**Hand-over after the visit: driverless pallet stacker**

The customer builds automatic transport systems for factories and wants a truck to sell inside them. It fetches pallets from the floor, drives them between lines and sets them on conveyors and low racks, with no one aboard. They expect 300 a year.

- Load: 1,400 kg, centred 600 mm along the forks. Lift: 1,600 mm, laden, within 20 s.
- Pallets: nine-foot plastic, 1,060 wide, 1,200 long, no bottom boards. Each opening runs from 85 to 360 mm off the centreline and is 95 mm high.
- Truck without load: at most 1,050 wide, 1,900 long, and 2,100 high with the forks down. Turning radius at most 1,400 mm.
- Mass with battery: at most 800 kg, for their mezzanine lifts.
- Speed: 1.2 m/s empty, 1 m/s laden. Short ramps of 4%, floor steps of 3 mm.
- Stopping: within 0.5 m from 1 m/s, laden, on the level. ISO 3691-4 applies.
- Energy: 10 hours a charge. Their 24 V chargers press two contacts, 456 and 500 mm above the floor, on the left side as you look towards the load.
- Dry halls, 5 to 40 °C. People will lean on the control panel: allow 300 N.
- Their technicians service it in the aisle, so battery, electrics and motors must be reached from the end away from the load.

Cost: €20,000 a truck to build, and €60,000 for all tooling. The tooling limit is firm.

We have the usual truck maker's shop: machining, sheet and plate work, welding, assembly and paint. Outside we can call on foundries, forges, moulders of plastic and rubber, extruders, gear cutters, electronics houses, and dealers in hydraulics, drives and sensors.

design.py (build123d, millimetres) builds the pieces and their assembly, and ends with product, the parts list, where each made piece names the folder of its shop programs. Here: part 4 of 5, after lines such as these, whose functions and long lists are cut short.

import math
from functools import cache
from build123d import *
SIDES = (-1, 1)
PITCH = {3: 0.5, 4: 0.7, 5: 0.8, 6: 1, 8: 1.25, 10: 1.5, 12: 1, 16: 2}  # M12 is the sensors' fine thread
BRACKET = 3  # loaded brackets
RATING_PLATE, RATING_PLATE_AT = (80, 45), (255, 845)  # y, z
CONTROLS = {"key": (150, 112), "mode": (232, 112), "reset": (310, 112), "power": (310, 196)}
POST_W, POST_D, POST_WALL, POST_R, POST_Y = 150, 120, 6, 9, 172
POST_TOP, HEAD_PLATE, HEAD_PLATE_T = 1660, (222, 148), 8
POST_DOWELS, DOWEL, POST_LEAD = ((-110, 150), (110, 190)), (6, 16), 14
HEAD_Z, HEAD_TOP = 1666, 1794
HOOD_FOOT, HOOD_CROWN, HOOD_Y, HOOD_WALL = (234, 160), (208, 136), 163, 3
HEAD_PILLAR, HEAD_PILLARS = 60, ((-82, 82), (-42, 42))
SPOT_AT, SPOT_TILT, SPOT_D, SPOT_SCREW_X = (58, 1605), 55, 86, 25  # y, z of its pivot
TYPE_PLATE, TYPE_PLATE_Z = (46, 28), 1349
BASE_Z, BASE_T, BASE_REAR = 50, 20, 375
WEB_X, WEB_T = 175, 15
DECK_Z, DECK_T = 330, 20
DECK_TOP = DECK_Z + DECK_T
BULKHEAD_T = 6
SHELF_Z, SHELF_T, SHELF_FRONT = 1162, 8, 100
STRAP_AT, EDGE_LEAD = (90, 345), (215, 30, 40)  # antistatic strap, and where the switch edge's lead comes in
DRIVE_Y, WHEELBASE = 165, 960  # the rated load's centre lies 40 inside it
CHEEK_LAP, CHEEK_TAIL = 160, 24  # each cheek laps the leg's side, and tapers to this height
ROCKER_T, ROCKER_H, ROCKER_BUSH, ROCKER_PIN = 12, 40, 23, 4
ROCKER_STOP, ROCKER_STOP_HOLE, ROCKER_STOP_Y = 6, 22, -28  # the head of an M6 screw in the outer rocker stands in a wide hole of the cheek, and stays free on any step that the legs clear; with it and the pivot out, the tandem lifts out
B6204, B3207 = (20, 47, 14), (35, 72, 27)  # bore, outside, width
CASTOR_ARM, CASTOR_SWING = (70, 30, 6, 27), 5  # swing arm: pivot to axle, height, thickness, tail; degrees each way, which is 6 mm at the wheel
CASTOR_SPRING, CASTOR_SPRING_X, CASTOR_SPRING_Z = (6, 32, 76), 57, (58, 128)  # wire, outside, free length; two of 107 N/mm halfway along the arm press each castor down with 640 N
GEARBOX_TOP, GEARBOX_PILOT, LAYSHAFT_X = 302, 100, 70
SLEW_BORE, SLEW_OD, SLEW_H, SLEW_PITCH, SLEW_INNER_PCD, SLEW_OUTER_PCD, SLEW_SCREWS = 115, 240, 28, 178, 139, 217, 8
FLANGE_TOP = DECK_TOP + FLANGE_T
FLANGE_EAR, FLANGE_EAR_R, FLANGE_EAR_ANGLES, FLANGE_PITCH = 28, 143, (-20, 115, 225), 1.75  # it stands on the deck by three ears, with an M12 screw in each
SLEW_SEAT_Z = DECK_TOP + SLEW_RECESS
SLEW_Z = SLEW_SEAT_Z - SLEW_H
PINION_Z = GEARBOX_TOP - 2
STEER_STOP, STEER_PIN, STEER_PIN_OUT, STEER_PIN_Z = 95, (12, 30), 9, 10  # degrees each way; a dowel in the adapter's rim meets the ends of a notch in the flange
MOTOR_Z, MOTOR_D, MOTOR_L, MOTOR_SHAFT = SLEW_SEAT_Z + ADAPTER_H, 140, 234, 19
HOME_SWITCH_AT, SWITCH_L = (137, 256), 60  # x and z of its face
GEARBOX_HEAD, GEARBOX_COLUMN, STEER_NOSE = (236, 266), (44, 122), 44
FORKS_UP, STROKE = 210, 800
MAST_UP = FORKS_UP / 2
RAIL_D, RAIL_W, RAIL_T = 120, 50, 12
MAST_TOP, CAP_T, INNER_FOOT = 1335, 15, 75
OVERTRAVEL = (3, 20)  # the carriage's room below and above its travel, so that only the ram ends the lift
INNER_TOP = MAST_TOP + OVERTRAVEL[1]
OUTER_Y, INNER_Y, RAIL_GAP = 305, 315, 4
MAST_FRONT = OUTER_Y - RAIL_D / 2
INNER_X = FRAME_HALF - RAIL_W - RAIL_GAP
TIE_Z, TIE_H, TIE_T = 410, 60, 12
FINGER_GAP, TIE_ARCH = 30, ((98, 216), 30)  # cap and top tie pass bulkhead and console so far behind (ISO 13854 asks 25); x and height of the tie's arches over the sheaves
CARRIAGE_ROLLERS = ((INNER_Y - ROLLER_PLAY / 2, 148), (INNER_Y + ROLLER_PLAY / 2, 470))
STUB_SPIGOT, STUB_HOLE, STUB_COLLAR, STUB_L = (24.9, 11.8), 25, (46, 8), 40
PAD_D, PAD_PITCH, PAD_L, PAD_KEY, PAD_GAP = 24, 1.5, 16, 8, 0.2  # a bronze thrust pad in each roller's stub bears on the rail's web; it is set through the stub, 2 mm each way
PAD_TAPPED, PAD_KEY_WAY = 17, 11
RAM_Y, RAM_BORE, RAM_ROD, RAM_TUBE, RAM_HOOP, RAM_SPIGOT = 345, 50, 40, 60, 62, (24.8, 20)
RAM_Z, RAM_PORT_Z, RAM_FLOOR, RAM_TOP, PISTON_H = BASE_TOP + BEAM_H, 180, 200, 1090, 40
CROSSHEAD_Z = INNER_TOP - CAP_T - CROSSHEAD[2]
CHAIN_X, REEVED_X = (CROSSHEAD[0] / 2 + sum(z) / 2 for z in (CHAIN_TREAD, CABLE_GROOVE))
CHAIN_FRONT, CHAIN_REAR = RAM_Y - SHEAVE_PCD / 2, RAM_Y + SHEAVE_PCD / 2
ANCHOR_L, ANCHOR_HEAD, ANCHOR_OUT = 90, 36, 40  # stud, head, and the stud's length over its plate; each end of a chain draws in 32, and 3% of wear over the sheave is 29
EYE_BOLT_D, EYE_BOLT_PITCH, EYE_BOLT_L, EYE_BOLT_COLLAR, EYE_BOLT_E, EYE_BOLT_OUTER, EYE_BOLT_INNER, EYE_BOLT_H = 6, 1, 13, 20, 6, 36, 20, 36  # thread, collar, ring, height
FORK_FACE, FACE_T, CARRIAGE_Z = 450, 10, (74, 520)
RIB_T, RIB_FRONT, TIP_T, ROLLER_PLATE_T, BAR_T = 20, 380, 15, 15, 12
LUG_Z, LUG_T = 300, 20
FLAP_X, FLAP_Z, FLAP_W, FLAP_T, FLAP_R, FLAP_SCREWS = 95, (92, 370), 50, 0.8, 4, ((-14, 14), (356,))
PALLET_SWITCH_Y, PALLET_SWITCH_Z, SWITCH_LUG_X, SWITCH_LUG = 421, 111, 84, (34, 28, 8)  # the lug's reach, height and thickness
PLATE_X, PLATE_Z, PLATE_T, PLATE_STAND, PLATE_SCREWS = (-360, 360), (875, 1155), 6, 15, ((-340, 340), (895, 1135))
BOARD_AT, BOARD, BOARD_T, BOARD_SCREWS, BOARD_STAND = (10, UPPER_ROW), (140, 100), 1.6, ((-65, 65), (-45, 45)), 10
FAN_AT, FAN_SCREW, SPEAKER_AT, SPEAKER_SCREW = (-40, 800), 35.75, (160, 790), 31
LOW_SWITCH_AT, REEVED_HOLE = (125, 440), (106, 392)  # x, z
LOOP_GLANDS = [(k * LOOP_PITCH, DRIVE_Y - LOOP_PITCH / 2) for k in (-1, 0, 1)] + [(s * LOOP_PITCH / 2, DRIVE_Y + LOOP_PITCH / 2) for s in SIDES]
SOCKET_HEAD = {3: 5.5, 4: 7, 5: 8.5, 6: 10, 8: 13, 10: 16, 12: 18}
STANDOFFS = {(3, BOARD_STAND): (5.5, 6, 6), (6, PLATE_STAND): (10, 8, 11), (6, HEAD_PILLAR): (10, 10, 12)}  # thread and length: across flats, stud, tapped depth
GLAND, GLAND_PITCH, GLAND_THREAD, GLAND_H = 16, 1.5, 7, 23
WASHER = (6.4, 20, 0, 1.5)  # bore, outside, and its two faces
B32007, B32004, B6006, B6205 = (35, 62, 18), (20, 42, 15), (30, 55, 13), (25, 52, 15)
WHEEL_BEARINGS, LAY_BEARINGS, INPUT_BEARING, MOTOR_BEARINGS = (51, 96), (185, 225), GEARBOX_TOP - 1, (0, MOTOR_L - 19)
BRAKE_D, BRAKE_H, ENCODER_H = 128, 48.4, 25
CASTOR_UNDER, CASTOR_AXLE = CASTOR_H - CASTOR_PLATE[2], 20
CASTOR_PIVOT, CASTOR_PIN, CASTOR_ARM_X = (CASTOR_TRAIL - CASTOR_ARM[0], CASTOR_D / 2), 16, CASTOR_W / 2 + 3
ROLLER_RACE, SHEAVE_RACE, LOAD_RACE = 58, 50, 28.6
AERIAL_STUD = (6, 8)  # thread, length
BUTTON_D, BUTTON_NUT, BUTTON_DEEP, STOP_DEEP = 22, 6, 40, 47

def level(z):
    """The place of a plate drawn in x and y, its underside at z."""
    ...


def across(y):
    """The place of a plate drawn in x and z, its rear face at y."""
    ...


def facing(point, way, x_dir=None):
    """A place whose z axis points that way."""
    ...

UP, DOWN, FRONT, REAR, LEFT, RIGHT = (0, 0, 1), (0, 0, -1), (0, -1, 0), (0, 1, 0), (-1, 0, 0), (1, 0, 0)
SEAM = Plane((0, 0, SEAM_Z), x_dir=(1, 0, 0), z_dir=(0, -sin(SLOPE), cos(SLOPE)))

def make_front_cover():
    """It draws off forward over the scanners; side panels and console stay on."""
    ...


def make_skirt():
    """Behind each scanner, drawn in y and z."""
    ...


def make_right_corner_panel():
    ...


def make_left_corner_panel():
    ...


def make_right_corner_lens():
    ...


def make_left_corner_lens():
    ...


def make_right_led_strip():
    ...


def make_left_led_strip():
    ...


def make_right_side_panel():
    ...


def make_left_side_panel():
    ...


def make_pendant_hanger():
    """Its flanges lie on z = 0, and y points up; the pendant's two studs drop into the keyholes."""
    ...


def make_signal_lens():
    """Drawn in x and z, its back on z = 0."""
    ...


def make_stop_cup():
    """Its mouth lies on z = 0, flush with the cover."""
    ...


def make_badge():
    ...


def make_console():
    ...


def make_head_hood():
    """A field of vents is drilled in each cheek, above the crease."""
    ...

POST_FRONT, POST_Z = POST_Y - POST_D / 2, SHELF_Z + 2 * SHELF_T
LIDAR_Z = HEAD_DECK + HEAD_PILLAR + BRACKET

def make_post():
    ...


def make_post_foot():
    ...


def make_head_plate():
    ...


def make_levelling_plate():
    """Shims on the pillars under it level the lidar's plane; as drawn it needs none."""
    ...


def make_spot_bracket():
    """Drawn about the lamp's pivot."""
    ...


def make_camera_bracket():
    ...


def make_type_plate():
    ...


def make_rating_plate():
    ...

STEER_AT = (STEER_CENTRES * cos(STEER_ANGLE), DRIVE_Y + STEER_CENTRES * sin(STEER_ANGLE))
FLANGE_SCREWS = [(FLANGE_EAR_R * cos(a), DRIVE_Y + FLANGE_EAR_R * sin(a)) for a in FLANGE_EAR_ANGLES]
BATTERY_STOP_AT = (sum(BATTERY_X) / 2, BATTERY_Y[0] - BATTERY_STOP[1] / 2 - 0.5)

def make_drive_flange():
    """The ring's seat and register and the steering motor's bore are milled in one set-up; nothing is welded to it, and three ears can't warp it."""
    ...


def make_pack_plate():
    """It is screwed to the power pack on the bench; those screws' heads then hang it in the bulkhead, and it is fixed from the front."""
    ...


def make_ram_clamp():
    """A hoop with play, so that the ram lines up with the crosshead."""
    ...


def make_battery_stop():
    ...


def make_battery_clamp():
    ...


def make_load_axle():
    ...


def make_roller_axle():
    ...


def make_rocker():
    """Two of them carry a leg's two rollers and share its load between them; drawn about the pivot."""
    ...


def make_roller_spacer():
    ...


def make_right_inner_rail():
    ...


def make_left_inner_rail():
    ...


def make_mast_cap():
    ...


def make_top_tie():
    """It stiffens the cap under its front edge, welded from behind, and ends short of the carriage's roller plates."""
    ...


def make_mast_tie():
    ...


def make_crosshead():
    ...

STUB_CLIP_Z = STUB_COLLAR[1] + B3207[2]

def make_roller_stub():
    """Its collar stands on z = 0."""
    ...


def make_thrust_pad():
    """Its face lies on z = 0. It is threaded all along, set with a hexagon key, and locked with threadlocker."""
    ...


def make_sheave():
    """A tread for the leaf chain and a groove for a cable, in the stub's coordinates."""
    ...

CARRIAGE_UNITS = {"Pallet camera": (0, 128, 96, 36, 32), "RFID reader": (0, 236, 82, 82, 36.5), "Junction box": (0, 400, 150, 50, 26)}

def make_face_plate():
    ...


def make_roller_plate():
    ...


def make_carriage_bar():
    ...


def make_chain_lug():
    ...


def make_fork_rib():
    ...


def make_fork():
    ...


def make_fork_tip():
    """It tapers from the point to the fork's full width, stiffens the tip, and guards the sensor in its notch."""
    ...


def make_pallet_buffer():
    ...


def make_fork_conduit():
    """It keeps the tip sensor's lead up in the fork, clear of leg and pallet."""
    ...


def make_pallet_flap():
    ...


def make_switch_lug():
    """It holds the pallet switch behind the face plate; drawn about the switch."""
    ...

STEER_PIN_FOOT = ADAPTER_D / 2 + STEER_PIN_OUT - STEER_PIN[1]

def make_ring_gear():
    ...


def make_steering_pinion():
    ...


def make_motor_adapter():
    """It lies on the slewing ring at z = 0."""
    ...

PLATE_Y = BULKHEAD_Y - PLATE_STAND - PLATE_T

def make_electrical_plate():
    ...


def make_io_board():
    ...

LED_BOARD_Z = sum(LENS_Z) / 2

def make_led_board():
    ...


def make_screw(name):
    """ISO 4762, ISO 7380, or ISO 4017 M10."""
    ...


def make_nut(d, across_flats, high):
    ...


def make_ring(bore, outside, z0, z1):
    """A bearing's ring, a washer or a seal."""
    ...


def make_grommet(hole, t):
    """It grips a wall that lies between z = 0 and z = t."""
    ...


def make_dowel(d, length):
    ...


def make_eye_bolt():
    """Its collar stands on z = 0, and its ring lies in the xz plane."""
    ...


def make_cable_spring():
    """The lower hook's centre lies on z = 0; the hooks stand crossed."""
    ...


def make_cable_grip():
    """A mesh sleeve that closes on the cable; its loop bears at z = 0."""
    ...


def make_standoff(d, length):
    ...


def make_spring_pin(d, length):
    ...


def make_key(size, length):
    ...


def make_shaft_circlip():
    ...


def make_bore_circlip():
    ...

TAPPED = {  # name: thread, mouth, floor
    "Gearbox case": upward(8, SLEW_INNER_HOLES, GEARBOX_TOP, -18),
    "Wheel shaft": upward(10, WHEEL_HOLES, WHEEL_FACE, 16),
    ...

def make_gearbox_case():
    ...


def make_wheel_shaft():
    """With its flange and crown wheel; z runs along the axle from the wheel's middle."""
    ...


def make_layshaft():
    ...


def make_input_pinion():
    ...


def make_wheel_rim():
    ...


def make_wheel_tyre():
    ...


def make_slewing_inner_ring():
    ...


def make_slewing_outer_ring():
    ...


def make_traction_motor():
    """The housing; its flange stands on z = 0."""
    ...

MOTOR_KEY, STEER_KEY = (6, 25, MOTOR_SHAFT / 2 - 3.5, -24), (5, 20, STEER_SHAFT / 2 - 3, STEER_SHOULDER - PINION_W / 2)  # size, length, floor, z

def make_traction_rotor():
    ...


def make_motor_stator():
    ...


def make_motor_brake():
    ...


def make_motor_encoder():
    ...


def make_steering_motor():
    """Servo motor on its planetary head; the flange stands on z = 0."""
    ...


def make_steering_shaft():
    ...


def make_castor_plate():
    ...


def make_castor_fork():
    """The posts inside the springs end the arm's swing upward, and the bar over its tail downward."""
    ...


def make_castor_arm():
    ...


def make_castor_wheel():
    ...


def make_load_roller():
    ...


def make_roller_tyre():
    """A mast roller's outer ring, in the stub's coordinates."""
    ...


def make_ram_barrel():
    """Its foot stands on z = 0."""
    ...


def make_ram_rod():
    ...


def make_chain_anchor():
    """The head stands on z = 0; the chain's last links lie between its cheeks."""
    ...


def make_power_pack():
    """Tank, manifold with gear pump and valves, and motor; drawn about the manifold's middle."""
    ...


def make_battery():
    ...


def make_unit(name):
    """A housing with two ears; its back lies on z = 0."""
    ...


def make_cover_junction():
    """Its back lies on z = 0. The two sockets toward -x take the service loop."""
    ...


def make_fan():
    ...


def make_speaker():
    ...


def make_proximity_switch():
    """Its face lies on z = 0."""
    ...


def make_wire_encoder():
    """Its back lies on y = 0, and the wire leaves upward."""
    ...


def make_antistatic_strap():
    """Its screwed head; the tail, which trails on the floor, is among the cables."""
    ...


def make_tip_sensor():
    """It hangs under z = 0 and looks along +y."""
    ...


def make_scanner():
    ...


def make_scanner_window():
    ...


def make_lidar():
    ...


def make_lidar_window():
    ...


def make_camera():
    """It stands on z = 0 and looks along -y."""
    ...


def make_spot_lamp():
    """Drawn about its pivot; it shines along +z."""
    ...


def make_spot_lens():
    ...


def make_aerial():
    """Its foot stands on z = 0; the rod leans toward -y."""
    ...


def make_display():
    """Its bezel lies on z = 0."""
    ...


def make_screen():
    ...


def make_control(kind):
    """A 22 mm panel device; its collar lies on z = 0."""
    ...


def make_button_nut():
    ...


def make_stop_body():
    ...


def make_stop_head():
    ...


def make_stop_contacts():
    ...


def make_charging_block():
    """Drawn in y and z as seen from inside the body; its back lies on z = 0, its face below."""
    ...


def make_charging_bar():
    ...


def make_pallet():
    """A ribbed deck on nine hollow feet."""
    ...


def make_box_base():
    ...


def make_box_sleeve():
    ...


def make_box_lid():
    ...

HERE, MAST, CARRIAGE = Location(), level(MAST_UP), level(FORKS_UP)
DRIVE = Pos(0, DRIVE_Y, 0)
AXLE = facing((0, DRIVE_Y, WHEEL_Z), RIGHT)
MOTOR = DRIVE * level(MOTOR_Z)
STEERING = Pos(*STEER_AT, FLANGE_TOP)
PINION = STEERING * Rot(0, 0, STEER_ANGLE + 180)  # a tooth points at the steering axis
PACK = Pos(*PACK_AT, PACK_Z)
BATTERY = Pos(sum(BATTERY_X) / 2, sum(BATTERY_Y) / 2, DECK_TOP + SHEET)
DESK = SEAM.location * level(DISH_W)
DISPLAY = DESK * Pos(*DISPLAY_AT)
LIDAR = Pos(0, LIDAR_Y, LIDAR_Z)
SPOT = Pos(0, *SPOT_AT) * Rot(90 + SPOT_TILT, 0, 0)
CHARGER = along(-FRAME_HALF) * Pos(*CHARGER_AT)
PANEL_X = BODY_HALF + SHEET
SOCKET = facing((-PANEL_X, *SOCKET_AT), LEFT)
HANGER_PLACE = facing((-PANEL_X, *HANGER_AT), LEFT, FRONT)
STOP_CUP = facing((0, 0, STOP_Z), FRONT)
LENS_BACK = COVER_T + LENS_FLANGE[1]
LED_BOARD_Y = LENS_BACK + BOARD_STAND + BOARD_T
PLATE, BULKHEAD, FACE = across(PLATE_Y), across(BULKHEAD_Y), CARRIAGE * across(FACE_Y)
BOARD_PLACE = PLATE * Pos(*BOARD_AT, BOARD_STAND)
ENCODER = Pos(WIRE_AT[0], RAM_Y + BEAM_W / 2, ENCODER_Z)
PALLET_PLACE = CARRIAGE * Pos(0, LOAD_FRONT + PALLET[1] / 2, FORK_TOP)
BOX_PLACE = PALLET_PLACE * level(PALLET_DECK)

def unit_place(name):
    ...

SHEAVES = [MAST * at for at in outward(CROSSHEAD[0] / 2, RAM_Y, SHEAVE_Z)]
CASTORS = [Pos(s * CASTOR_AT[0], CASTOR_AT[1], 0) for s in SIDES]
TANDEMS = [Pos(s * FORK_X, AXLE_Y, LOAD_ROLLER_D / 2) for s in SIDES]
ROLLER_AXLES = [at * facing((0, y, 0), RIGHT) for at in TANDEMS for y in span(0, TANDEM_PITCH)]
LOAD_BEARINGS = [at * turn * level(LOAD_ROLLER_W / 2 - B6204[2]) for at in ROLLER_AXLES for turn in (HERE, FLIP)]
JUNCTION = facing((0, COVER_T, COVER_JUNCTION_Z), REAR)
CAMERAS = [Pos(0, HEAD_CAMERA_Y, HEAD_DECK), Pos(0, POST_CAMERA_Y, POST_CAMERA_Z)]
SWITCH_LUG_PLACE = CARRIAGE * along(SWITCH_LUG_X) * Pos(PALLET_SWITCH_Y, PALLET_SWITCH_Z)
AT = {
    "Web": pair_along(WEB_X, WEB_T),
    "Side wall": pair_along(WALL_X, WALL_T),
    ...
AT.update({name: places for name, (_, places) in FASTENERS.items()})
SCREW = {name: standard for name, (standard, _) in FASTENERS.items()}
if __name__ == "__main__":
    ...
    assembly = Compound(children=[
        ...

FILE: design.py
        *[at * make_castor_plate() for at in AT["Castor plate"]],  # Castor plate
        *[at * make_castor_fork() for at in AT["Castor fork"]],  # Castor fork
        *[at * make_castor_arm() for at in AT["Castor arm"]],  # Castor arm
        *[at * make_ring(CASTOR_SPRING[1] - 2 * CASTOR_SPRING[0], CASTOR_SPRING[1], 0, CASTOR_SPRING_Z[1] - CASTOR_SPRING_Z[0]) for at in AT["Castor spring"]],  # Castor spring
        *[at * make_castor_wheel() for at in AT["Castor wheel"]],  # Castor wheel
        *[at * make_screw(SCREW["Castor screw"]) for at in AT["Castor screw"]],  # Castor screw
        *[at * make_load_roller() for at in AT["Load roller"]],  # Load roller
        *[at * make_ring(B6204[0], LOAD_RACE, 0, B6204[2]) for at in AT["Load bearing inner"]],  # Load bearing inner
        *[at * make_ring(LOAD_RACE + 0.1, B6204[1], 0, B6204[2]) for at in AT["Load bearing outer"]],  # Load bearing outer
        *[at * make_roller_spacer() for at in AT["Roller spacer"]],  # Roller spacer
        *[at * make_roller_axle() for at in AT["Roller axle"]],  # Roller axle
        *[at * make_rocker() for at in AT["Rocker"]],  # Rocker
        *[at * make_ring(B6204[0], ROCKER_BUSH, 0, ROCKER_T) for at in AT["Rocker bush"]],  # Rocker bush
        *[at * make_spring_pin(ROCKER_PIN, ROCKER_H) for at in AT["Rocker pin"]],  # Rocker pin
        *[at * make_screw(SCREW["Rocker stop"]) for at in AT["Rocker stop"]],  # Rocker stop
        *[at * make_load_axle() for at in AT["Load axle"]],  # Load axle
        *[at * make_spring_pin(5, 40) for at in AT["Axle pin"]],  # Axle pin
        level(DECK_TOP) * make_drive_flange(),  # Drive flange-1
        *[at * make_screw(SCREW["Flange screw"]) for at in AT["Flange screw"]],  # Flange screw
        DRIVE * make_gearbox_case(),  # Gearbox case-1
        AXLE * make_wheel_shaft(),  # Wheel shaft-1
        *[at * make_ring(*B32007[:2], 0, B32007[2]) for at in AT["Wheel bearing"]],  # Wheel bearing
        AXLE * make_ring(*B32007[:2], GEARBOX_COLUMN[0], WHEEL_BEARINGS[0]),  # Shaft seal-1
        DRIVE * Pos(LAYSHAFT_X, 0, 0) * make_layshaft(),  # Layshaft-1
        *[at * make_ring(*B32004[:2], 0, B32004[2]) for at in AT["Layshaft bearing"]],  # Layshaft bearing
        DRIVE * make_input_pinion(),  # Input pinion-1
        DRIVE * level(INPUT_BEARING) * make_ring(*B6006[:2], 0, B6006[2]),  # Input bearing-1
        AXLE * make_wheel_rim(),  # Wheel rim-1
        AXLE * make_wheel_tyre(),  # Wheel tyre-1
        *[at * make_screw(SCREW["Wheel screw"]) for at in AT["Wheel screw"]],  # Wheel screw
        DRIVE * level(GEARBOX_TOP) * make_ring_gear(),  # Ring gear-1
        DRIVE * level(SLEW_Z) * make_slewing_inner_ring(),  # Slewing inner ring-1
        DRIVE * level(SLEW_Z) * make_slewing_outer_ring(),  # Slewing outer ring-1
        DRIVE * level(SLEW_SEAT_Z) * make_motor_adapter(),  # Motor adapter-1
        DRIVE * facing((0, -STEER_PIN_FOOT, SLEW_SEAT_Z + STEER_PIN_Z), FRONT) * make_dowel(*STEER_PIN),  # Steering stop-1
        *[at * make_screw(SCREW["Adapter screw"]) for at in AT["Adapter screw"]],  # Adapter screw
        *[at * make_screw(SCREW["Slewing screw"]) for at in AT["Slewing screw"]],  # Slewing screw
        MOTOR * make_traction_motor(),  # Traction motor-1
        MOTOR * make_motor_stator(),  # Motor stator-1
        MOTOR * make_traction_rotor(),  # Traction rotor-1
        *[at * make_ring(*B6205[:2], 0, B6205[2]) for at in AT["Motor bearing"]],  # Motor bearing
        MOTOR * level(MOTOR_L) * make_motor_brake(),  # Motor brake-1
        MOTOR * level(MOTOR_L + BRAKE_H) * make_motor_encoder(),  # Motor encoder-1
        MOTOR * Pos(MOTOR_KEY[2], 0, MOTOR_KEY[3]) * make_key(*MOTOR_KEY[:2]),  # Motor key-1
        *[at * make_screw(SCREW["Motor screw"]) for at in AT["Motor screw"]],  # Motor screw
        STEERING * make_steering_motor(),  # Steering motor-1
        PINION * make_steering_shaft(),  # Steering shaft-1
        PINION * Pos(STEER_KEY[2], 0, STEER_KEY[3]) * make_key(*STEER_KEY[:2]),  # Pinion key-1
        PINION * level(PINION_Z - FLANGE_TOP) * make_steering_pinion(),  # Steering pinion-1
        Pos(*STEER_AT, PINION_Z - WASHER[3]) * make_ring(*WASHER),  # Pinion washer-1
        *[at * make_screw(SCREW["Pinion screw"]) for at in AT["Pinion screw"]],  # Pinion screw
        *[at * make_screw(SCREW["Steering screw"]) for at in AT["Steering screw"]],  # Steering screw
        Pos(0, RAM_Y, RAM_Z) * make_ram_barrel(),  # Ram barrel-1
        MAST * Pos(0, RAM_Y, RAM_FLOOR) * make_ram_rod(),  # Ram rod-1
        Pos(0, RAM_Y, DECK_Z) * make_ram_clamp(),  # Ram clamp-1
        *[at * make_screw(SCREW["Ram screw"]) for at in AT["Ram screw"]],  # Ram screw
        *[at * make_screw(SCREW["Clamp screw"]) for at in AT["Clamp screw"]],  # Clamp screw
        MAST * facing((0, RAM_Y, CROSSHEAD_Z + RAM_SPIGOT[1] / 2), REAR) * make_spring_pin(8, 50),  # Rod pin-1
        PACK * make_power_pack(),  # Power pack-1
        BULKHEAD * make_pack_plate(),  # Pack plate-1
        *[at * make_screw(SCREW["Pack plate screw"]) for at in AT["Pack plate screw"]],  # Pack plate screw
        *[at * make_screw(SCREW["Pack screw"]) for at in AT["Pack screw"]],  # Pack screw
        MAST * facing((INNER_X, INNER_Y, INNER_FOOT), UP, REAR) * make_right_inner_rail(),  # Right inner rail-1
        MAST * facing((-INNER_X, INNER_Y, INNER_FOOT), UP, FRONT) * make_left_inner_rail(),  # Left inner rail-1
        MAST * level(INNER_TOP - CAP_T) * make_mast_cap(),  # Mast cap-1
        MAST * level(TIE_Z) * across(INNER_Y - RAIL_D / 2 + TIE_T) * make_mast_tie(),  # Mast tie-1
        MAST * level(INNER_TOP - CAP_T - TIE_H) * across(MAST_FRONT + FINGER_GAP + TIE_T) * make_top_tie(),  # Top tie-1
        MAST * Pos(0, RAM_Y, CROSSHEAD_Z) * make_crosshead(),  # Crosshead-1
        *[at * make_roller_stub() for at in AT["Roller stub"]],  # Roller stub
        *[at * make_ring(B3207[0], ROLLER_RACE, STUB_COLLAR[1], STUB_CLIP_Z) for at in AT["Roller race"]],  # Roller race
        *[at * make_roller_tyre() for at in AT["Roller tyre"]],  # Roller tyre
        *[at * make_thrust_pad() for at in AT["Thrust pad"]],  # Thrust pad
        *[at * make_shaft_circlip() for at in AT["Shaft circlip"]],  # Shaft circlip
        *[at * make_sheave() for at in AT["Sheave"]],  # Sheave
        *[at * make_ring(B3207[0], SHEAVE_RACE, STUB_COLLAR[1], STUB_CLIP_Z) for at in AT["Sheave bearing inner"]],  # Sheave bearing inner
        *[at * make_ring(SHEAVE_RACE + 0.1, B3207[1], STUB_COLLAR[1], STUB_CLIP_Z) for at in AT["Sheave bearing outer"]],  # Sheave bearing outer
        *[at * make_bore_circlip() for at in AT["Bore circlip"]],  # Bore circlip
        *[at * make_eye_bolt() for at in AT["Eye bolt"]],  # Eye bolt
        *[at * make_cable_spring() for at in AT["Cable spring"]],  # Cable spring
        *[at * make_cable_grip() for at in AT["Cable grip"]],  # Cable grip
        *[at * make_screw(SCREW["Carriage stop"]) for at in AT["Carriage stop"]],  # Carriage stop
        CARRIAGE * across(FORK_FACE) * make_face_plate(),  # Face plate-1
        *[at * make_roller_plate() for at in AT["Roller plate"]],  # Roller plate
        CARRIAGE * level(CARRIAGE_Z[1] - BAR_T) * make_carriage_bar(),  # Carriage bar-1
        *[at * make_chain_lug() for at in AT["Chain lug"]],  # Chain lug
        *[at * make_fork_rib() for at in AT["Fork rib"]],  # Fork rib
        *[at * make_fork() for at in AT["Fork"]],  # Fork
        *[at * make_fork_tip() for at in AT["Fork tip"]],  # Fork tip
        *[at * make_fork_conduit() for at in AT["Fork conduit"]],  # Fork conduit
        *[at * make_pallet_buffer() for at in AT["Pallet buffer"]],  # Pallet buffer
        *[at * make_chain_anchor() for at in AT["Chain anchor"]],  # Chain anchor
        *[at * make_nut(16, 24, 8) for at in AT["Anchor lock nut"]],  # Anchor lock nut
        *[at * make_nut(16, 24, 14.8) for at in AT["Anchor nut"]],  # Anchor nut
        CARRIAGE * Pos(FLAP_X, 0, 0) * make_pallet_flap(),  # Pallet flap-1
        SWITCH_LUG_PLACE * make_switch_lug(),  # Switch lug-1
        *[at * make_screw(SCREW["Flap screw"]) for at in AT["Flap screw"]],  # Flap screw
        *[at * make_tip_sensor() for at in AT["Tip sensor"]],  # Tip sensor
        *[at * make_screw(SCREW["Tip screw"]) for at in AT["Tip screw"]],  # Tip screw
        unit_place("Pallet camera") * make_unit("Pallet camera"),  # Pallet camera-1
        unit_place("RFID reader") * make_unit("RFID reader"),  # RFID reader-1
        unit_place("Junction box") * make_unit("Junction box"),  # Junction box-1
        *[at * make_screw(SCREW["Sensor screw"]) for at in AT["Sensor screw"]],  # Sensor screw
        *[at * make_proximity_switch() for at in AT["Proximity switch"]],  # Proximity switch
        *[at * make_nut(12, 18, 6) for at in AT["Switch nut"]],  # Switch nut
        ENCODER * make_wire_encoder(),  # Wire encoder-1
        *[at * make_screw(SCREW["Encoder screw"]) for at in AT["Encoder screw"]],  # Encoder screw
        *[at * make_screw(SCREW["Wire screw"]) for at in AT["Wire screw"]],  # Wire screw
        Pos(*STRAP_AT, BASE_Z) * make_antistatic_strap(),  # Antistatic strap-1
        *[at * make_screw(SCREW["Strap screw"]) for at in AT["Strap screw"]],  # Strap screw
        BATTERY * make_battery(),  # Battery-1
        HERE * make_battery_clamp(),  # Battery clamp-1
        Pos(*BATTERY_STOP_AT, DECK_TOP) * make_battery_stop(),  # Battery stop-1
        *[at * make_screw(SCREW["Battery stop screw"]) for at in AT["Battery stop screw"]],  # Battery stop screw
        *[at * make_screw(SCREW["Battery screw"]) for at in AT["Battery screw"]],  # Battery screw
        *[at * make_standoff(6, PLATE_STAND) for at in AT["Plate standoff"]],  # Plate standoff
        across(PLATE_Y + PLATE_T) * make_electrical_plate(),  # Electrical plate-1
        *[at * make_screw(SCREW["Plate screw"]) for at in AT["Plate screw"]],  # Plate screw
        unit_place("Main controller") * make_unit("Main controller"),  # Main controller-1
        unit_place("Ethernet switch") * make_unit("Ethernet switch"),  # Ethernet switch-1
        unit_place("Safety controller") * make_unit("Safety controller"),  # Safety controller-1
        unit_place("Converter") * make_unit("Converter"),  # Converter-1
        unit_place("Fuse block") * make_unit("Fuse block"),  # Fuse block-1
        unit_place("Negative bar") * make_unit("Negative bar"),  # Negative bar-1
        unit_place("Traction drive") * make_unit("Traction drive"),  # Traction drive-1
        unit_place("Steering drive") * make_unit("Steering drive"),  # Steering drive-1
        unit_place("Pump drive") * make_unit("Pump drive"),  # Pump drive-1
        unit_place("Supply buffer") * make_unit("Supply buffer"),  # Supply buffer-1
        *[at * make_unit("Contactor") for at in AT["Contactor"]],  # Contactor
        *[at * make_screw(SCREW["Unit screw"]) for at in AT["Unit screw"]],  # Unit screw
        *[at * make_standoff(3, BOARD_STAND) for at in AT["Board standoff"]],  # Board standoff
        BOARD_PLACE * make_io_board(),  # IO board-1
        *[at * make_screw(SCREW["Board screw"]) for at in AT["Board screw"]],  # Board screw
        BULKHEAD * Pos(*FAN_AT) * make_fan(),  # Fan-1
        BULKHEAD * Pos(*SPEAKER_AT) * make_speaker(),  # Speaker-1
        *[at * make_screw(SCREW["Fan screw"]) for at in AT["Fan screw"]],  # Fan screw
        *[at * make_screw(SCREW["Speaker screw"]) for at in AT["Speaker screw"]],  # Speaker screw
        CHARGER * make_charging_block(),  # Charging block-1
        *[at * make_charging_bar() for at in AT["Charging bar"]],  # Charging bar
        *[at * make_screw(SCREW["Charger screw"]) for at in AT["Charger screw"]],  # Charger screw
        *[at * make_scanner() for at in AT["Scanner"]],  # Scanner
        *[at * make_scanner_window() for at in AT["Scanner window"]],  # Scanner window
        *[at * make_screw(SCREW["Scanner screw"]) for at in AT["Scanner screw"]],  # Scanner screw
        level(SHELF_Z + SHELF_T) * make_post_foot(),  # Post foot-1
        HERE * make_post(),  # Post-1
        *[at * make_dowel(*DOWEL) for at in AT["Post dowel"]],  # Post dowel
        *[at * make_grommet(POST_LEAD, POST_WALL) for at in AT["Post grommet"]],  # Post grommet
        level(POST_TOP) * make_head_plate(),  # Head plate-1
        *[at * make_screw(SCREW["Post screw"]) for at in AT["Post screw"]],  # Post screw
        *[at * make_standoff(6, HEAD_PILLAR) for at in AT["Head pillar"]],  # Head pillar
        level(LIDAR_Z - BRACKET) * make_levelling_plate(),  # Levelling plate-1
        LIDAR * make_lidar(),  # Lidar-1
        LIDAR * make_lidar_window(),  # Lidar window-1
        *[at * make_screw(SCREW["Lidar screw"]) for at in AT["Lidar screw"]],  # Lidar screw
        Pos(0, HOOD_Y, HEAD_Z) * make_head_hood(),  # Head hood-1
        *[at * make_ring(*WASHER) for at in AT["Hood washer"]],  # Hood washer

        *[at * make_screw(SCREW["Hood screw"]) for at in AT["Hood screw"]],  # Hood screw
        CAMERAS[0] * make_camera(),  # Head camera-1
        CAMERAS[1] * make_camera(),  # Post camera-1
        HERE * make_camera_bracket(),  # Camera bracket-1
        *[at * make_screw(SCREW["Head camera screw"]) for at in AT["Head camera screw"]],  # Head camera screw
        *[at * make_screw(SCREW["Post camera screw"]) for at in AT["Post camera screw"]],  # Post camera screw
        Pos(0, *SPOT_AT) * make_spot_bracket(),  # Spot bracket-1
        SPOT * make_spot_lamp(),  # Spot lamp-1
        SPOT * make_spot_lens(),  # Spot lens-1
        *[at * make_screw(SCREW["Spot screw"]) for at in AT["Spot screw"]],  # Spot screw
        *[at * make_screw(SCREW["Bracket screw"]) for at in AT["Bracket screw"]],  # Bracket screw
        *[at * make_aerial() for at in AT["Aerial"]],  # Aerial
        across(POST_FRONT) * Pos(0, TYPE_PLATE_Z) * make_type_plate(),  # Type plate-1
        HERE * make_front_cover(),  # Front cover-1
        *[at * make_skirt() for at in AT["Skirt"]],  # Skirt
        HERE * make_right_corner_panel(),  # Right corner panel-1
        HERE * make_left_corner_panel(),  # Left corner panel-1
        HERE * make_right_corner_lens(),  # Right corner lens-1
        HERE * make_left_corner_lens(),  # Left corner lens-1
        HERE * make_right_led_strip(),  # Right LED strip-1
        HERE * make_left_led_strip(),  # Left LED strip-1
        HERE * make_badge(),  # Badge-1
        across(LENS_BACK) * make_signal_lens(),  # Signal lens-1
        across(LED_BOARD_Y) * Pos(0, LED_BOARD_Z) * make_led_board(),  # LED board-1
        STOP_CUP * make_stop_cup(),  # Stop cup-1
        JUNCTION * make_cover_junction(),  # Cover junction-1
        *[at * make_screw(SCREW["Cover screw"]) for at in AT["Cover screw"]],  # Cover screw
        HERE * make_right_side_panel(),  # Right side panel-1
        HERE * make_left_side_panel(),  # Left side panel-1
        facing((-PANEL_X, *RATING_PLATE_AT), LEFT) * make_rating_plate(),  # Rating plate-1
        HANGER_PLACE * make_pendant_hanger(),  # Pendant hanger-1
        *[at * make_screw(SCREW["Hanger screw"]) for at in AT["Hanger screw"]],  # Hanger screw
        *[at * make_screw(SCREW["Panel screw"]) for at in AT["Panel screw"]],  # Panel screw
        *[at * make_stop_body() for at in AT["Stop button"]],  # Stop button
        *[at * make_stop_head() for at in AT["Stop head"]],  # Stop head
        *[at * make_stop_contacts() for at in AT["Stop contacts"]],  # Stop contacts
        *[at * make_button_nut() for at in AT["Stop nut"]],  # Stop nut
        SOCKET * make_control("socket"),  # Pendant socket-1
        SEAM.location * make_console(),  # Console-1
        *[at * make_screw(SCREW["Console screw"]) for at in AT["Console screw"]],  # Console screw
        DISPLAY * make_display(),  # Display-1
        DISPLAY * make_screen(),  # Screen-1
        *[at * make_screw(SCREW["Display screw"]) for at in AT["Display screw"]],  # Display screw
        DESK * Pos(*CONTROLS["key"]) * make_control("key"),  # Key switch-1
        DESK * Pos(*CONTROLS["mode"]) * make_control("mode"),  # Mode switch-1
        DESK * Pos(*CONTROLS["reset"]) * make_control("reset"),  # Reset button-1
        DESK * Pos(*CONTROLS["power"]) * make_control("power"),  # Power lamp-1
        *[at * make_button_nut() for at in AT["Button nut"]],  # Button nut
        PALLET_PLACE * make_pallet(),  # Pallet-1
        BOX_PLACE * make_box_base(),  # Box base-1
        BOX_PLACE * make_box_sleeve(),  # Box sleeve-1
        BOX_PLACE * make_box_lid(),  # Box lid-1
    ])

    def copies(*names):
        """Every copy of these pieces; a name with its number stands for itself."""
        return [copy for name in names for copy in ([name] if name[-1].isdigit() else [f"{name}-{k + 1}" for k in range(len(AT.get(name, [HERE])))])]

    def some(name, *numbers):
        return [f"{name}-{k}" for k in numbers]

    def point(place, *local):
        return [round(v, 3) + 0.0 for v in (place * Pos(*(local or (0, 0, 0)))).position]

    def way(place, z=1):
        return [round(v, 5) + 0.0 for v in Plane(place).z_dir * z]

    def made(material, finish, *names, **more):
        return {name: {"folder": name.lower().replace(" ", "_"), "material": material, "finish": finish, **more} for name in names}

    def bought(description, *parts, **more):
        """The parts of one unit, each as name, material, finish and grams."""
        return {name: {"bought": description, "material": material, "finish": finish, "grams": grams, **more,
                       **({"threads": [thread(False, *hole) for hole in TAPPED[name]]} if name in TAPPED else {})} for name, material, finish, grams in parts}

    def thread(male, d, start, end, pitch=None):
        return {"male": male, "d": d, "pitch": pitch or PITCH[d], "from": [round(v, 3) for v in start], "to": [round(v, 3) for v in end]}

    def stud(d, z0, z1, pitch=None, male=True):
        return [thread(male, d, (0, 0, z0), (0, 0, z1), pitch)]

    def gland_threads(places, t=BULKHEAD_T):
        return [thread(False, GLAND, (*at, t), (*at, 0), GLAND_PITCH) for at in places]

    def standoff(name, d, length, grams):
        across_flats, out, deep = STANDOFFS[d, length]
        return bought(f"brass hexagon spacer M{d} x {length}, stud {out}, {across_flats} across flats", (name, "brass", "brass", grams), threads=stud(d, 0, -out) + stud(d, length, length - deep, male=False))

    def joined(how, *pairs):
        return [[a, b, how] for first, second in pairs for a in copies(first) for b in copies(second)]

    def each(how, firsts, seconds):
        return [[a, b, how] for a, b in zip(firsts, seconds, strict=True)]

    def hinge(name, on_body, place, axis=None, **more):
        return {"name": name, "type": "hinge", "on": on_body, "moves": name, "at": point(place), "axis": list(axis or way(place)), **more}

    def put(names, source=None, travel=None, **more):
        names = [names] if isinstance(names, str) else names
        return {"put": [c for name in names for c in ([name] if name[0] == "@" else copies(name))], **({"from": list(source), "travel": travel} if source else {}), **more}

    def fit(name, *numbers, travel=None, z=1):
        """Puts copies in along their own axes, those that point alike in one step."""
        steps, travel = {}, travel or int(SCREW[name].split("x")[1]) + 2
        for k in numbers or range(1, len(AT[name]) + 1):
            steps.setdefault(tuple(way(AT[name][k - 1], z)), []).append(f"{name}-{k}")
        return [put(names, source, travel) for source, names in steps.items()]

    def group(name, *steps):
        return {"group": name, "steps": list(steps)}

    DARK, ORANGE, PALE, BLACK, GREEN = "#27323c paint", "#e8701a paint", "#e9e6e2 paint", "#16191d paint", "#5ff0b0 plastic"
    S235, S355, DC01, ALLOY = "mild steel S235", "structural steel S355", "steel DC01", "aluminium 5052-H32"
    STEEL, ALU, NYLON = "steel", "aluminium", "pa6"
    STOP = "emergency stop switch, 40 mm mushroom in a 22 mm hole, 2 NC, 24 V"
    BUTTON_THREAD, NUT_THREAD = stud(BUTTON_D, -13, -0.5, 1.5), stud(BUTTON_D, 0, BUTTON_NUT, 1.5, male=False)
    CAMERA_THREADS = [thread(False, *hole) for hole in TAPPED["Camera"]]

    pieces = {
        **made(S235, BLACK, "Bumper carrier", "Side wall", "Drive guard", "Shelf", "Cover post", "Castor seat", "Battery tray", "Console angle", "Fork conduit", "Pallet buffer"),
        **made(S355, BLACK, "Base plate", "Ram beam", "Leg", "Leg gusset", "Leg cheek", "Leg nose", "Outer rail", "Right inner rail", "Left inner rail", "Mast cap", "Mast tie", "Top tie", "Crosshead",
               "Face plate", "Roller plate", "Carriage bar", "Fork rib", "Fork", "Fork tip"),
        **made(S235, "zinc steel", "Castor shim", "Roller spacer", "Ram clamp", "Battery clamp", "Battery stop", "Pack plate"),
        **made(S355, "zinc steel", "Rocker", "Drive flange"),
        **made(S355, BLACK, "Roller stub", threads=stud(PAD_D, STUB_L, STUB_L - PAD_TAPPED, PAD_PITCH, male=False)),
        **made("phosphor bronze", "bronze", "Thrust pad", threads=stud(PAD_D, -PAD_L, 0, PAD_PITCH)),
        **made(S355, BLACK, "Chain lug", threads=gland_threads([(REEVED_X, CHAIN_REAR)], LUG_T)),
        **made("steel C45", "blackened steel", "Load axle", "Roller axle", "Sheave", "Motor adapter"),
        **made("alloy steel 42CrMo4", "blackened steel", "Ring gear", "Steering pinion"),
        **made("stainless spring steel 301", "stainless steel", "Pallet flap", flexible=True),
        **made(S235, DARK, "Post foot", "Post", "Head plate", "Camera bracket", "Spot bracket", "Levelling plate"),
        **made(ALLOY, "aluminium", "Electrical plate", "Badge", "Type plate", "Rating plate"),
        **made(DC01, PALE, "Right side panel", "Left side panel", "Pendant hanger"),
        **made("ABS", DARK, "Front cover", "Skirt", "Console", "Head hood"),
        **made("ABS", "black plastic", "Stop cup"),
        **made("ABS", ORANGE, "Right corner panel", "Left corner panel"),
        **made("acrylic", GREEN, "Signal lens", "Right corner lens", "Left corner lens"),
        **made("FR4", "green plastic", "IO board", "LED board"),
        **{name: {"bought": standard} for name, standard in SCREW.items()},
        **made(S235, BLACK, "Drive deck", threads=[*[thread(False, 16, (s * CHAIN_X, CHAIN_FRONT, DECK_T), (s * CHAIN_X, CHAIN_FRONT, 0)) for s in SIDES],
                                                   *[thread(False, 12, (*at, DECK_T), (*at, 0), FLANGE_PITCH) for at in FLANGE_SCREWS]]),
        **made(S235, BLACK, "Web", threads=[thread(False, 12, (DRIVE_Y, HOME_SWITCH_AT[1], WEB_T), (DRIVE_Y, HOME_SWITCH_AT[1], 0))]),
        **made(S235, BLACK, "Bulkhead", threads=[thread(False, 12, (*LOW_SWITCH_AT, BULKHEAD_T), (*LOW_SWITCH_AT, 0)), *gland_threads([(s * REEVED_HOLE[0], REEVED_HOLE[1]) for s in SIDES])]),
        **made(S235, BLACK, "Loop arm", threads=gland_threads(LOOP_GLANDS)),
        **made(S235, BLACK, "Switch lug", threads=stud(12, SWITCH_LUG[2], 0, male=False)),
        "Post dowel": {"bought": f"ISO2338 {DOWEL[0]}x{DOWEL[1]}"},
        "Steering stop": {"bought": f"ISO2338 {STEER_PIN[0]}x{STEER_PIN[1]}"},
        "Anchor nut": {"bought": "ISO4032 M16"},
        "Anchor lock nut": {"bought": "ISO4035 M16"},
        "Switch nut": {"bought": "ISO4035 M12x1"},
        "Load bearing inner": {"bought": "BEARING 6204"},
        "Load bearing outer": {"bought": "BEARING 6204"},
        **bought("large or penny washer M6, 20 x 1.5, zinc steel", ("Pinion washer", STEEL, "zinc steel", 3)),
        **bought("large or penny washer M6, 20 x 1.5, zinc steel", ("Hood washer", STEEL, "blackened steel", 3)),
        **bought("rubber grommet, hole 30, wall 6", ("Guard grommet", "rubber", "black rubber", 6), flexible=True),
        **bought("nylon screw gland M16 x 1.5 for leads of 4.5 to 10 mm, without locknut", ("Cable gland", NYLON, "grey plastic", 6), threads=stud(GLAND, 0, -GLAND_THREAD, GLAND_PITCH)),
        **bought("rubber-lined steel P-clip for a 6 mm lead, M5", ("Scanner clip", STEEL, "zinc steel", 5)),
        **bought("rubber-lined steel P-clip for a 5 mm lead, M5", ("Carriage clip", STEEL, "zinc steel", 6)),
        **bought("rubber-lined steel P-clip for a 7 mm lead, M5", ("Bulkhead clip", STEEL, "zinc steel", 6)),
        **bought("rubber grommet, hole 14, wall 6", ("Post grommet", "rubber", "black rubber", 1), flexible=True),
        **bought("spring pin ISO 8752, 5 x 40", ("Axle pin", "spring steel", "blackened steel", 4)),
        **bought("spring pin ISO 8752, 4 x 40", ("Rocker pin", "spring steel", "blackened steel", 3)),
        **bought("wrapped bush, steel-backed bronze and PTFE, 20 x 23 x 12", ("Rocker bush", "bronze", "bronze", 10)),
        **bought("eye bolt M6, 75 kg, steel C15E, zinc-plated", ("Eye bolt", STEEL, "zinc steel", 45), threads=stud(EYE_BOLT_D, -EYE_BOLT_L, 0)),
        **bought("extension spring, wire 1.6, outside 16, 45 coils, 0.5 N/mm, free length 91 inside its hooks, stretched to 143", ("Cable spring", "spring steel", "zinc steel", 34)),
        **bought("wire mesh cable grip with an offset eye, for a 7 mm lead", ("Cable grip", STEEL, "zinc steel", 12)),
        **bought("spring pin ISO 8752, 8 x 50", ("Rod pin", "spring steel", "blackened steel", 12)),
        **bought("shaft key DIN 6885 A, 6 x 6 x 25", ("Motor key", "steel C45", STEEL, 7)),
        **bought("shaft key DIN 6885 A, 5 x 5 x 20", ("Pinion key", "steel C45", STEEL, 4)),
        **bought("shaft circlip DIN 471 35 x 1.5, groove 33 x 1.6", ("Shaft circlip", "spring steel", "blackened steel", 4), flexible=True),
        **bought("bore circlip DIN 472 72 x 2.5, groove 75 x 2.65", ("Bore circlip", "spring steel", "blackened steel", 20), flexible=True),
        **standoff("Plate standoff", 6, PLATE_STAND, 11),
        **standoff("Head pillar", 6, HEAD_PILLAR, 44),
        **standoff("Board standoff", 3, BOARD_STAND, 2),
        **bought("safety switch edge 25 x 40, two-wire with 8k2 end resistor", ("Switch edge", "rubber EPDM", "black rubber", 1100)),
        **bought("sprung swivel castor, polyurethane wheel 115 x 50, plate 135 x 110, 500 kg on its stop, 6 mm of travel each way; two compression springs, wire 6, outside 32, 7 active coils, 107 N/mm, 76 mm free",
                 ("Castor plate", STEEL, BLACK, 1100), ("Castor fork", STEEL, BLACK, 1600), ("Castor arm", STEEL, BLACK, 600), ("Castor spring", "spring steel", "red paint", 150), ("Castor wheel", "polyurethane", "#26282b plastic", 1500)),
        **bought("load roller 80 x 60, polyurethane on a steel core, 650 kg, for two 6204", ("Load roller", STEEL, "#b8452a plastic", 950)),
        **bought("upright wheel gearbox 22:1, helical and spiral bevel stage in oil, 300 N m, 600 in an emergency stop", ("Gearbox case", "cast iron", "#3a4148 paint", 14500), ("Wheel shaft", STEEL, STEEL, 2600), ("Wheel bearing", STEEL, STEEL, 220),
                 ("Shaft seal", "rubber NBR", "black rubber", 20), ("Layshaft", STEEL, STEEL, 1400), ("Layshaft bearing", STEEL, STEEL, 100), ("Input pinion", STEEL, STEEL, 560), ("Input bearing", STEEL, STEEL, 120)),
        **bought("drive wheel 230 x 75, polyurethane on an iron rim, five holes", ("Wheel rim", "cast iron", "#3a4148 paint", 4100), ("Wheel tyre", "polyurethane", "#26282b plastic", 1400)),
        **bought("sealed crossed roller slewing bearing 115 x 240 x 28", ("Slewing inner ring", STEEL, STEEL, 3400), ("Slewing outer ring", STEEL, STEEL, 3900)),
        **bought("induction traction motor 24 V 1.5 kW 78 A 2590 rpm, 3000 rpm at most, IP54, with two-stage spring brake of 10 and 16 N m, two coils 24 V 30 W in all, and two-channel safety encoder, PL d", ("Traction motor", ALU, ALU, 3300), ("Motor stator", STEEL, "copper", 10500), ("Traction rotor", STEEL, STEEL, 5400),
                 ("Motor bearing", STEEL, STEEL, 130), ("Motor brake", STEEL, "blackened steel", 3000), ("Motor encoder", ALU, "black plastic", 150)),
        **bought("servo motor 24 V 200 W 13 A 3000 rpm with multi-turn absolute safety encoder, PL d, and 40:1 planetary gearbox", ("Steering motor", ALU, BLACK, 2600), ("Steering shaft", STEEL, STEEL, 170)),
        **bought("single-acting hydraulic cylinder 50/40 x 800, 210 bar, with hose-burst valve", ("Ram barrel", STEEL, BLACK, 7800), ("Ram rod", STEEL, "chrome", 10400)),
        **bought("hydraulic power pack 24 V 3 kW, 7 l/min laden and 10 empty, 2.5 l tank, with check valve, 200 bar relief valve and proportional lowering valve", ("Power pack", STEEL, "#59626b paint", 17000)),
        **bought("sealed mast guide roller bearing 35 x 95 x 30.5", ("Roller race", STEEL, STEEL, 350), ("Roller tyre", STEEL, STEEL, 1050)),
        **bought("double-row ball bearing 3207-2RS, 35 x 72 x 27", ("Sheave bearing inner", STEEL, STEEL, 170), ("Sheave bearing outer", STEEL, STEEL, 270)),
        **bought("leaf chain anchor M16 for LH1034, with pin, 90 kN", ("Chain anchor", "alloy steel 42CrMo4", "zinc steel", 180), threads=stud(16, 0, -ANCHOR_L)),
        **bought("lithium iron phosphate battery 25.6 V 180 Ah in a steel case with a handle, 400 A for 30 s, with protection, thermistors, CAN, an off switch and keyed 350 A sockets", ("Battery", STEEL, "#3d5a80 paint", 52000)),
        **bought("fanless vehicle computer 24 V 30 W with radio, Ethernet and CAN", ("Main controller", ALU, "#59626b paint", 1400)),
        **bought("Ethernet switch 24 V 4 W with PoE booster, 7 ports to IEEE 802.3at, 60 W for the devices", ("Ethernet switch", ALU, "#59626b paint", 350)),
        **bought("two-channel safety controller 24 V 8 W, PL d, with speed, ramp and position monitoring for three encoders, an encoder supply and feed-through, and tested two-pole 2 A outputs for two brake coils and a valve", ("Safety controller", NYLON, "yellow plastic", 400)),
        **bought("isolated DC converter 24 V to 24 V 200 W with fused outputs", ("Converter", ALU, ALU, 600)),
        **bought("capacitor buffer module 24 V 3 A for 1 s, with ready and supply-lost signals", ("Supply buffer", ALU, ALU, 250)),
        **bought("covered fuse block 58 V with key relay, bolt-down fuses of 300 A, 40 A, 15 A and 10 A", ("Fuse block", NYLON, "black plastic", 260)),
        **bought("covered busbar 400 A, six studs", ("Negative bar", NYLON, "black plastic", 200)),
        **bought("induction motor drive 24 V, 200 A peak, with key input and precharge, quick-stop ramp and safe torque off", ("Traction drive", ALU, "black plastic", 1300)),
        **bought("servo drive 24 V, 40 A peak, with key input and precharge, and safe torque off", ("Steering drive", ALU, "black plastic", 450)),
        **bought("DC pump controller 24 V, 250 A peak, with key input and precharge, safe torque off, and a current-regulated 2 A output for a proportional valve", ("Pump drive", ALU, "black plastic", 900)),
        **bought("junction box 70 x 50 with keyed M12 sockets, 24 V", ("Cover junction", "ABS", "grey plastic", 70)),
        **bought("sealed DC contactor 400 A with mirror contact, coil 24 V 8 W", ("Contactor", NYLON, "grey plastic", 600)),
        **bought("fan 80 x 80 x 25, 24 V 2 W", ("Fan", NYLON, "black plastic", 80)),
        **bought("voice warning speaker with amplifier 24 V 5 W", ("Speaker", NYLON, "black plastic", 160)),
        **bought("inductive proximity switch M12 x 1, 6 mm, PNP, 24 V", ("Proximity switch", "brass", "nickel", 30), threads=stud(12, 0.5, SWITCH_L)),
        **bought("draw-wire encoder 2 m, 24 V, two channels, PL d", ("Wire encoder", ALU, ALU, 380)),
        **bought("antistatic strap 25 x 3", ("Antistatic strap", "rubber", "black rubber", 12)),
        **bought("photoelectric fork tip sensor 24 V", ("Tip sensor", NYLON, "#2b62b0 plastic", 60)),
        **bought("3D pallet camera 6 W, power over Ethernet", ("Pallet camera", ALU, BLACK, 260)),
        **bought("RFID reader 24 V 2 W", ("RFID reader", NYLON, "black plastic", 240)),
        **bought("CAN input module, 5 x M12, 24 V", ("Junction box", NYLON, "yellow plastic", 200)),
        **bought("charging contact block 60 V 100 A", ("Charging block", NYLON, "black plastic", 260), ("Charging bar", "copper", "#3a342e paint", 90)),
        **bought("safety laser scanner 270 degrees, 24 V 4 W", ("Scanner", ALU, BLACK, 300), ("Scanner window", "PC", "#1b2226 plastic", 150)),
        **bought("navigation lidar 360 degrees, 8 W, power over Ethernet", ("Lidar", ALU, BLACK, 650), ("Lidar window", "PC", "#6e1620 plastic", 200)),
        **bought("3D obstacle camera 4 W, power over Ethernet", ("Head camera", ALU, "#c9ced6 paint", 160), ("Post camera", ALU, BLACK, 160), threads=CAMERA_THREADS),
        **bought("blue LED spot lamp 24 V 6 W", ("Spot lamp", ALU, BLACK, 380), ("Spot lens", "PC", "#3c50ff plastic", 30)),
        **bought("rod aerial 2.4 and 5 GHz, M6 foot", ("Aerial", NYLON, "black plastic", 25), threads=stud(AERIAL_STUD[0], 0, -AERIAL_STUD[1])),
        **bought("flexible green LED strip 24 V 2 W, 8 wide", ("Right LED strip", "PET", GREEN, 8)),
        **bought("flexible green LED strip 24 V 2 W, 8 wide, lead at the left", ("Left LED strip", "PET", GREEN, 8)),
        **bought("7 inch touch panel 7 W, power over Ethernet", ("Display", "ABS", "#1b2026 plastic", 520), ("Screen", "glass", "#8a9ccc plastic", 90)),
        **bought(STOP, ("Stop button", NYLON, "black plastic", 14), threads=BUTTON_THREAD),
        **bought(STOP, ("Stop head", NYLON, "#c8402c plastic", 14), ("Stop contacts", NYLON, "grey plastic", 28)),
        **bought(STOP, ("Stop nut", NYLON, "grey plastic", 4), threads=NUT_THREAD),
        **bought("key switch 22 mm, 24 V 6 A", ("Key switch", "zinc", "chrome", 70), threads=BUTTON_THREAD),
        **bought("selector switch 22 mm, two positions, two channels, 24 V", ("Mode switch", NYLON, "black plastic", 35), threads=BUTTON_THREAD),
        **bought("push button 22 mm, 1 NO, 24 V", ("Reset button", NYLON, "#c9ced6 plastic", 30), threads=BUTTON_THREAD),
        **bought("green LED signal lamp 22 mm, 24 V 0.5 W", ("Power lamp", NYLON, GREEN, 20), threads=BUTTON_THREAD),
        **bought("pendant socket 22 mm, 8 poles, with dust cap", ("Pendant socket", "zinc", "nickel", 60), threads=BUTTON_THREAD),
        **bought("fixing ring M22 x 1.5", ("Button nut", NYLON, "grey plastic", 4), threads=NUT_THREAD),
        **bought("nine-foot plastic pallet 1060 x 1200", ("Pallet", "HDPE", "#e0cf1e plastic", 9000), prop=True),
        **bought("sleeve box 1000 x 1200", ("Box base", "HDPE", "#14161a plastic", 11000), ("Box sleeve", "PP", "#9aa4b4 plastic", 9000), ("Box lid", "HDPE", "#14161a plastic", 6000), prop=True),
    }

    HANDS = {1: "left", 2: "right"}
    ROLLERS = {k: f"{'mast' if k < 5 else 'carriage'} roller {(k - 1) % 4 + 1}" for k in range(1, 9)}
    LOAD_ROLLERS = {2 * k - 2 + j: (hand, f"{hand} load roller {j}") for k, hand in HANDS.items() for j in (1, 2)}
    ROCK = round(2 * math.degrees(math.asin((ROCKER_STOP_HOLE - SOCKET_HEAD[ROCKER_STOP]) / 4 / -ROCKER_STOP_Y)), 1)
    TRACKS = copies("Outer rail", "Outer rail", *["Left inner rail", "Right inner rail"] * 2)
    bodies = {
        "chassis": copies("Base plate"),
        "steering": copies("Gearbox case", "Wheel bearing", "Shaft seal", "Layshaft bearing", "Input bearing", "Ring gear", "Slewing inner ring", "Motor adapter", "Steering stop", "Adapter screw",
                           "Traction motor", "Motor stator", "Motor bearing", "Motor brake", "Motor encoder", "Motor screw"),
        "traction": copies("Wheel shaft", "Wheel rim", "Wheel tyre", "Wheel screw"),
        "layshaft": copies("Layshaft"),
        "rotor": copies("Input pinion", "Traction rotor", "Motor key"),
        "steering pinion": copies("Steering shaft", "Pinion key", "Steering pinion", "Pinion washer", "Pinion screw"),
        "mast": copies("Right inner rail", "Left inner rail", "Mast cap", "Mast tie", "Top tie", "Crosshead", "Ram rod", "Rod pin", "Carriage stop", "Sheave bearing inner",
                       *some("Roller stub", 1, 2, 3, 4, 9, 10), *some("Shaft circlip", 1, 2, 3, 4, 9, 10), *some("Roller race", 1, 2, 3, 4), *some("Thrust pad", 1, 2, 3, 4)),
        "forks": copies("Face plate", "Roller plate", "Carriage bar", "Chain lug", "Fork rib", "Fork", "Fork tip", "Fork conduit", "Pallet buffer", "Carriage clip", *some("Clip screw", 3, 4), "Pallet flap", "Switch lug", "Flap screw", "Tip sensor", "Tip screw", *CARRIAGE_UNITS, "Sensor screw",
                        "Proximity switch-3", "Switch nut-3", "Wire screw", "Anchor nut", *some("Cable gland", 8, 9), *some("Chain anchor", 3, 4), *some("Anchor lock nut", 3, 4), "Pallet", "Box base", "Box sleeve", "Box lid",
                        *[copy for name in ("Roller stub", "Shaft circlip", "Roller race", "Thrust pad") for copy in some(name, 5, 6, 7, 8)]),
        **{name: [f"Roller tyre-{k}"] for k, name in ROLLERS.items()},
        **{f"{hand} sheave": [f"Sheave-{k}", f"Sheave bearing outer-{k}", f"Bore circlip-{k}"] for k, hand in HANDS.items()},
        **{f"{hand} castor": [f"Castor fork-{k}"] for k, hand in HANDS.items()},
        **{f"{hand} castor arm": [f"Castor arm-{k}"] for k, hand in HANDS.items()},
        **{f"{hand} castor wheel": [f"Castor wheel-{k}"] for k, hand in HANDS.items()},
        **{f"{hand} tandem": [f"Rocker stop-{k}", *[copy for name in ("Rocker", "Rocker bush", "Roller axle") for copy in some(name, 2 * k - 1, 2 * k)],
                              *[copy for name in ("Rocker pin", "Roller spacer", "Load bearing inner") for copy in some(name, *range(4 * k - 3, 4 * k + 1))]] for k, hand in HANDS.items()},
        **{name: [f"Load roller-{k}", *some("Load bearing outer", 2 * k - 1, 2 * k)] for k, (_, name) in LOAD_ROLLERS.items()},
    }

    def twice(name):
        return [copy for copy in copies(name) for _ in SIDES]

    joins = [
        *joined("weld", ("Base plate", "Web"), ("Base plate", "Side wall"), ("Base plate", "Outer rail"), ("Base plate", "Bumper carrier"), ("Base plate", "Cover post"), ("Base plate", "Ram beam"), ("Base plate", "Leg"),
                ("Ram beam", "Web"), ("Drive guard", "Web"), ("Drive deck", "Web"), ("Drive deck", "Side wall"), ("Drive deck", "Bulkhead"), ("Drive deck", "Battery tray"), ("Bulkhead", "Side wall"), ("Bulkhead", "Outer rail"),
                ("Leg gusset", "Drive deck"), ("Leg gusset", "Base plate"), ("Loop arm", "Bulkhead"), ("Face plate", "Pallet buffer"), ("Face plate", "Switch lug"), ("Shelf", "Side wall"), ("Shelf", "Bulkhead"), ("Post", "Post foot"), ("Post", "Head plate"), ("Post", "Console angle-2"), ("Post", "Console angle-4"),
                ("Side wall-1", "Console angle-1"), ("Side wall-2", "Console angle-3"),
                ("Mast cap", "Right inner rail"), ("Mast cap", "Left inner rail"), ("Mast tie", "Right inner rail"), ("Mast tie", "Left inner rail"), ("Mast cap", "Crosshead"), ("Mast cap", "Top tie"),
                ("Face plate", "Roller plate"), ("Face plate", "Carriage bar"), ("Face plate", "Chain lug"), ("Face plate", "Fork rib"), ("Face plate", "Fork"), ("Carriage bar", "Fork rib"), ("Carriage bar", "Roller plate"),
                ("Chain lug-1", "Fork rib-2"), ("Chain lug-2", "Fork rib-3")),
        *each("weld", copies("Side wall", "Leg", "Fork"), copies("Outer rail", "Leg gusset", "Fork conduit")),
        *each("weld", copies("Castor seat", "Castor seat"), copies("Web", "Side wall")),
        *each("weld", twice("Leg") + twice("Leg nose"), copies("Leg cheek", "Leg cheek")),
        *each("weld", twice("Fork") + copies("Fork"), copies("Fork rib", "Fork tip")),
        *each("weld", copies("Roller stub"), copies(*["Left inner rail", "Right inner rail"] * 2, "Roller plate", "Roller plate", "Crosshead", "Crosshead")),
        *each("press", twice("Load roller"), copies("Load bearing outer")),
        *each("press", copies("Sheave"), copies("Sheave bearing outer")),
        *each("press", copies("Axle pin", "Rod pin"), copies("Load axle", "Crosshead")),
        *each("press", copies("Rocker bush", "Rocker pin"), copies("Rocker") + twice("Rocker")),
        *each("linked", copies("Cable spring", "Cable spring"), copies("Eye bolt", "Cable grip")),
        *joined("glue", ("Bumper carrier", "Switch edge"), ("Post", "Type plate"), ("Left side panel", "Rating plate"), ("Right corner lens", "Right LED strip"), ("Left corner lens", "Left LED strip"),
                *[("Front cover", name) for name in ("Right corner panel", "Left corner panel", "Right corner lens", "Left corner lens", "Badge", "Signal lens", "Stop cup", "Cover junction")]),
        *joined("press", ("Shelf", "Post dowel"), ("Steering stop", "Motor adapter")),
        *joined("glue", ("Display", "Screen"), ("Spot lamp", "Spot lens"), ("Lidar", "Lidar window"), ("Wheel rim", "Wheel tyre"), ("Charging block", "Charging bar")),
        *each("glue", copies("Scanner"), copies("Scanner window")),
        *joined("rests", ("Pallet", "Fork"), ("Box base", "Pallet")),
    ]

    TRAVEL = [-MAST_UP, STROKE - MAST_UP]
    CARRIAGE_TRAVEL = [TRAVEL[0] - OVERTRAVEL[0], TRAVEL[1] + OVERTRAVEL[1]]
    joints = [
        hinge("steering", "chassis", DRIVE * level(SLEW_Z + SLEW_H / 2), range=[-STEER_STOP, STEER_STOP]),  # the controller uses 90 each way
        hinge("traction", "steering", AXLE * level(LAYSHAFT_X)),
        hinge("layshaft", "steering", DRIVE * Pos(LAYSHAFT_X, 0, LAY_BEARINGS[1])),
        hinge("rotor", "steering", MOTOR),
        hinge("steering pinion", "chassis", STEERING * level(-STEER_NOSE / 2)),
        {"name": "mast", "type": "slide", "on": "chassis", "moves": "mast", "at": [0, RAM_Y, RAM_TOP], "axis": list(UP), "range": TRAVEL},
        {"name": "forks", "type": "slide", "on": "mast", "moves": "forks", "at": point(CARRIAGE, 0, INNER_Y, CARRIAGE_ROLLERS[1][1]), "axis": list(UP), "range": CARRIAGE_TRAVEL},
        *[hinge(name, "mast" if k < 5 else "forks", AT["Roller tyre"][k - 1] * level(STUB_L / 2), RIGHT) for k, name in ROLLERS.items()],
        *[hinge(f"{hand} sheave", "mast", SHEAVES[k - 1] * level(STUB_L / 2), RIGHT) for k, hand in HANDS.items()],
        *[hinge(f"{hand} castor", "chassis", CASTORS[k - 1] * level(CASTOR_UNDER - 12)) for k, hand in HANDS.items()],
        *[hinge(f"{hand} castor arm", f"{hand} castor", CASTORS[k - 1] * Pos(0, *CASTOR_PIVOT), RIGHT, range=[-CASTOR_SWING, CASTOR_SWING], holds_by="load") for k, hand in HANDS.items()],
        *[hinge(f"{hand} castor wheel", f"{hand} castor arm", AT["Castor wheel"][k - 1]) for k, hand in HANDS.items()],
        *[hinge(f"{hand} tandem", "chassis", TANDEMS[k - 1], RIGHT, range=[-ROCK, ROCK], holds_by="load") for k, hand in HANDS.items()],
        *[hinge(name, f"{hand} tandem", ROLLER_AXLES[k - 1]) for k, (hand, name) in LOAD_ROLLERS.items()],
    ]

    SLOPE_UP = way(DESK)
    order = [
        put("Base plate"),
        put(["Web", "Side wall"], UP, 30), put("Ram beam", REAR, 80), put("Drive guard", UP, 270), put("Castor seat", FRONT, 200), put("Cover post", UP, 30), put("Drive deck", FRONT, 360), put("Outer rail", UP, 1300), put("Bulkhead", FRONT, 130), put("Shelf", FRONT, 130), put("Loop arm", FRONT, 130),
        put("Battery tray", FRONT, 240), put(["Console angle-1", "Console angle-3"], SLOPE_UP, 60), put("Bumper carrier", FRONT, 450), put("Leg", REAR, 130), put("Leg gusset", REAR, 200), put("Leg cheek", REAR, CHEEK_LAP + 10), put("Leg nose", REAR, 30),
        put("Drive flange", FRONT, 320), put(some("Flange screw", 1, 3), path=[[0, 0, 60], [0, -200, 0]]), *fit("Flange screw", 2, travel=1000),
        *fit("Cable gland", 1, 2, travel=260), put(some("Cable gland", 3, 4, 5, 6, 7), path=[[0, 0, -40], [0, -220, 0]]),
        *[group(name, put(f"Load roller-{k}"), *[put([f"Load bearing inner-{j}", f"Load bearing outer-{j}"], way(LOAD_BEARINGS[j - 1]), 20) for j in (2 * k - 1, 2 * k)]) for k, (_, name) in LOAD_ROLLERS.items()],
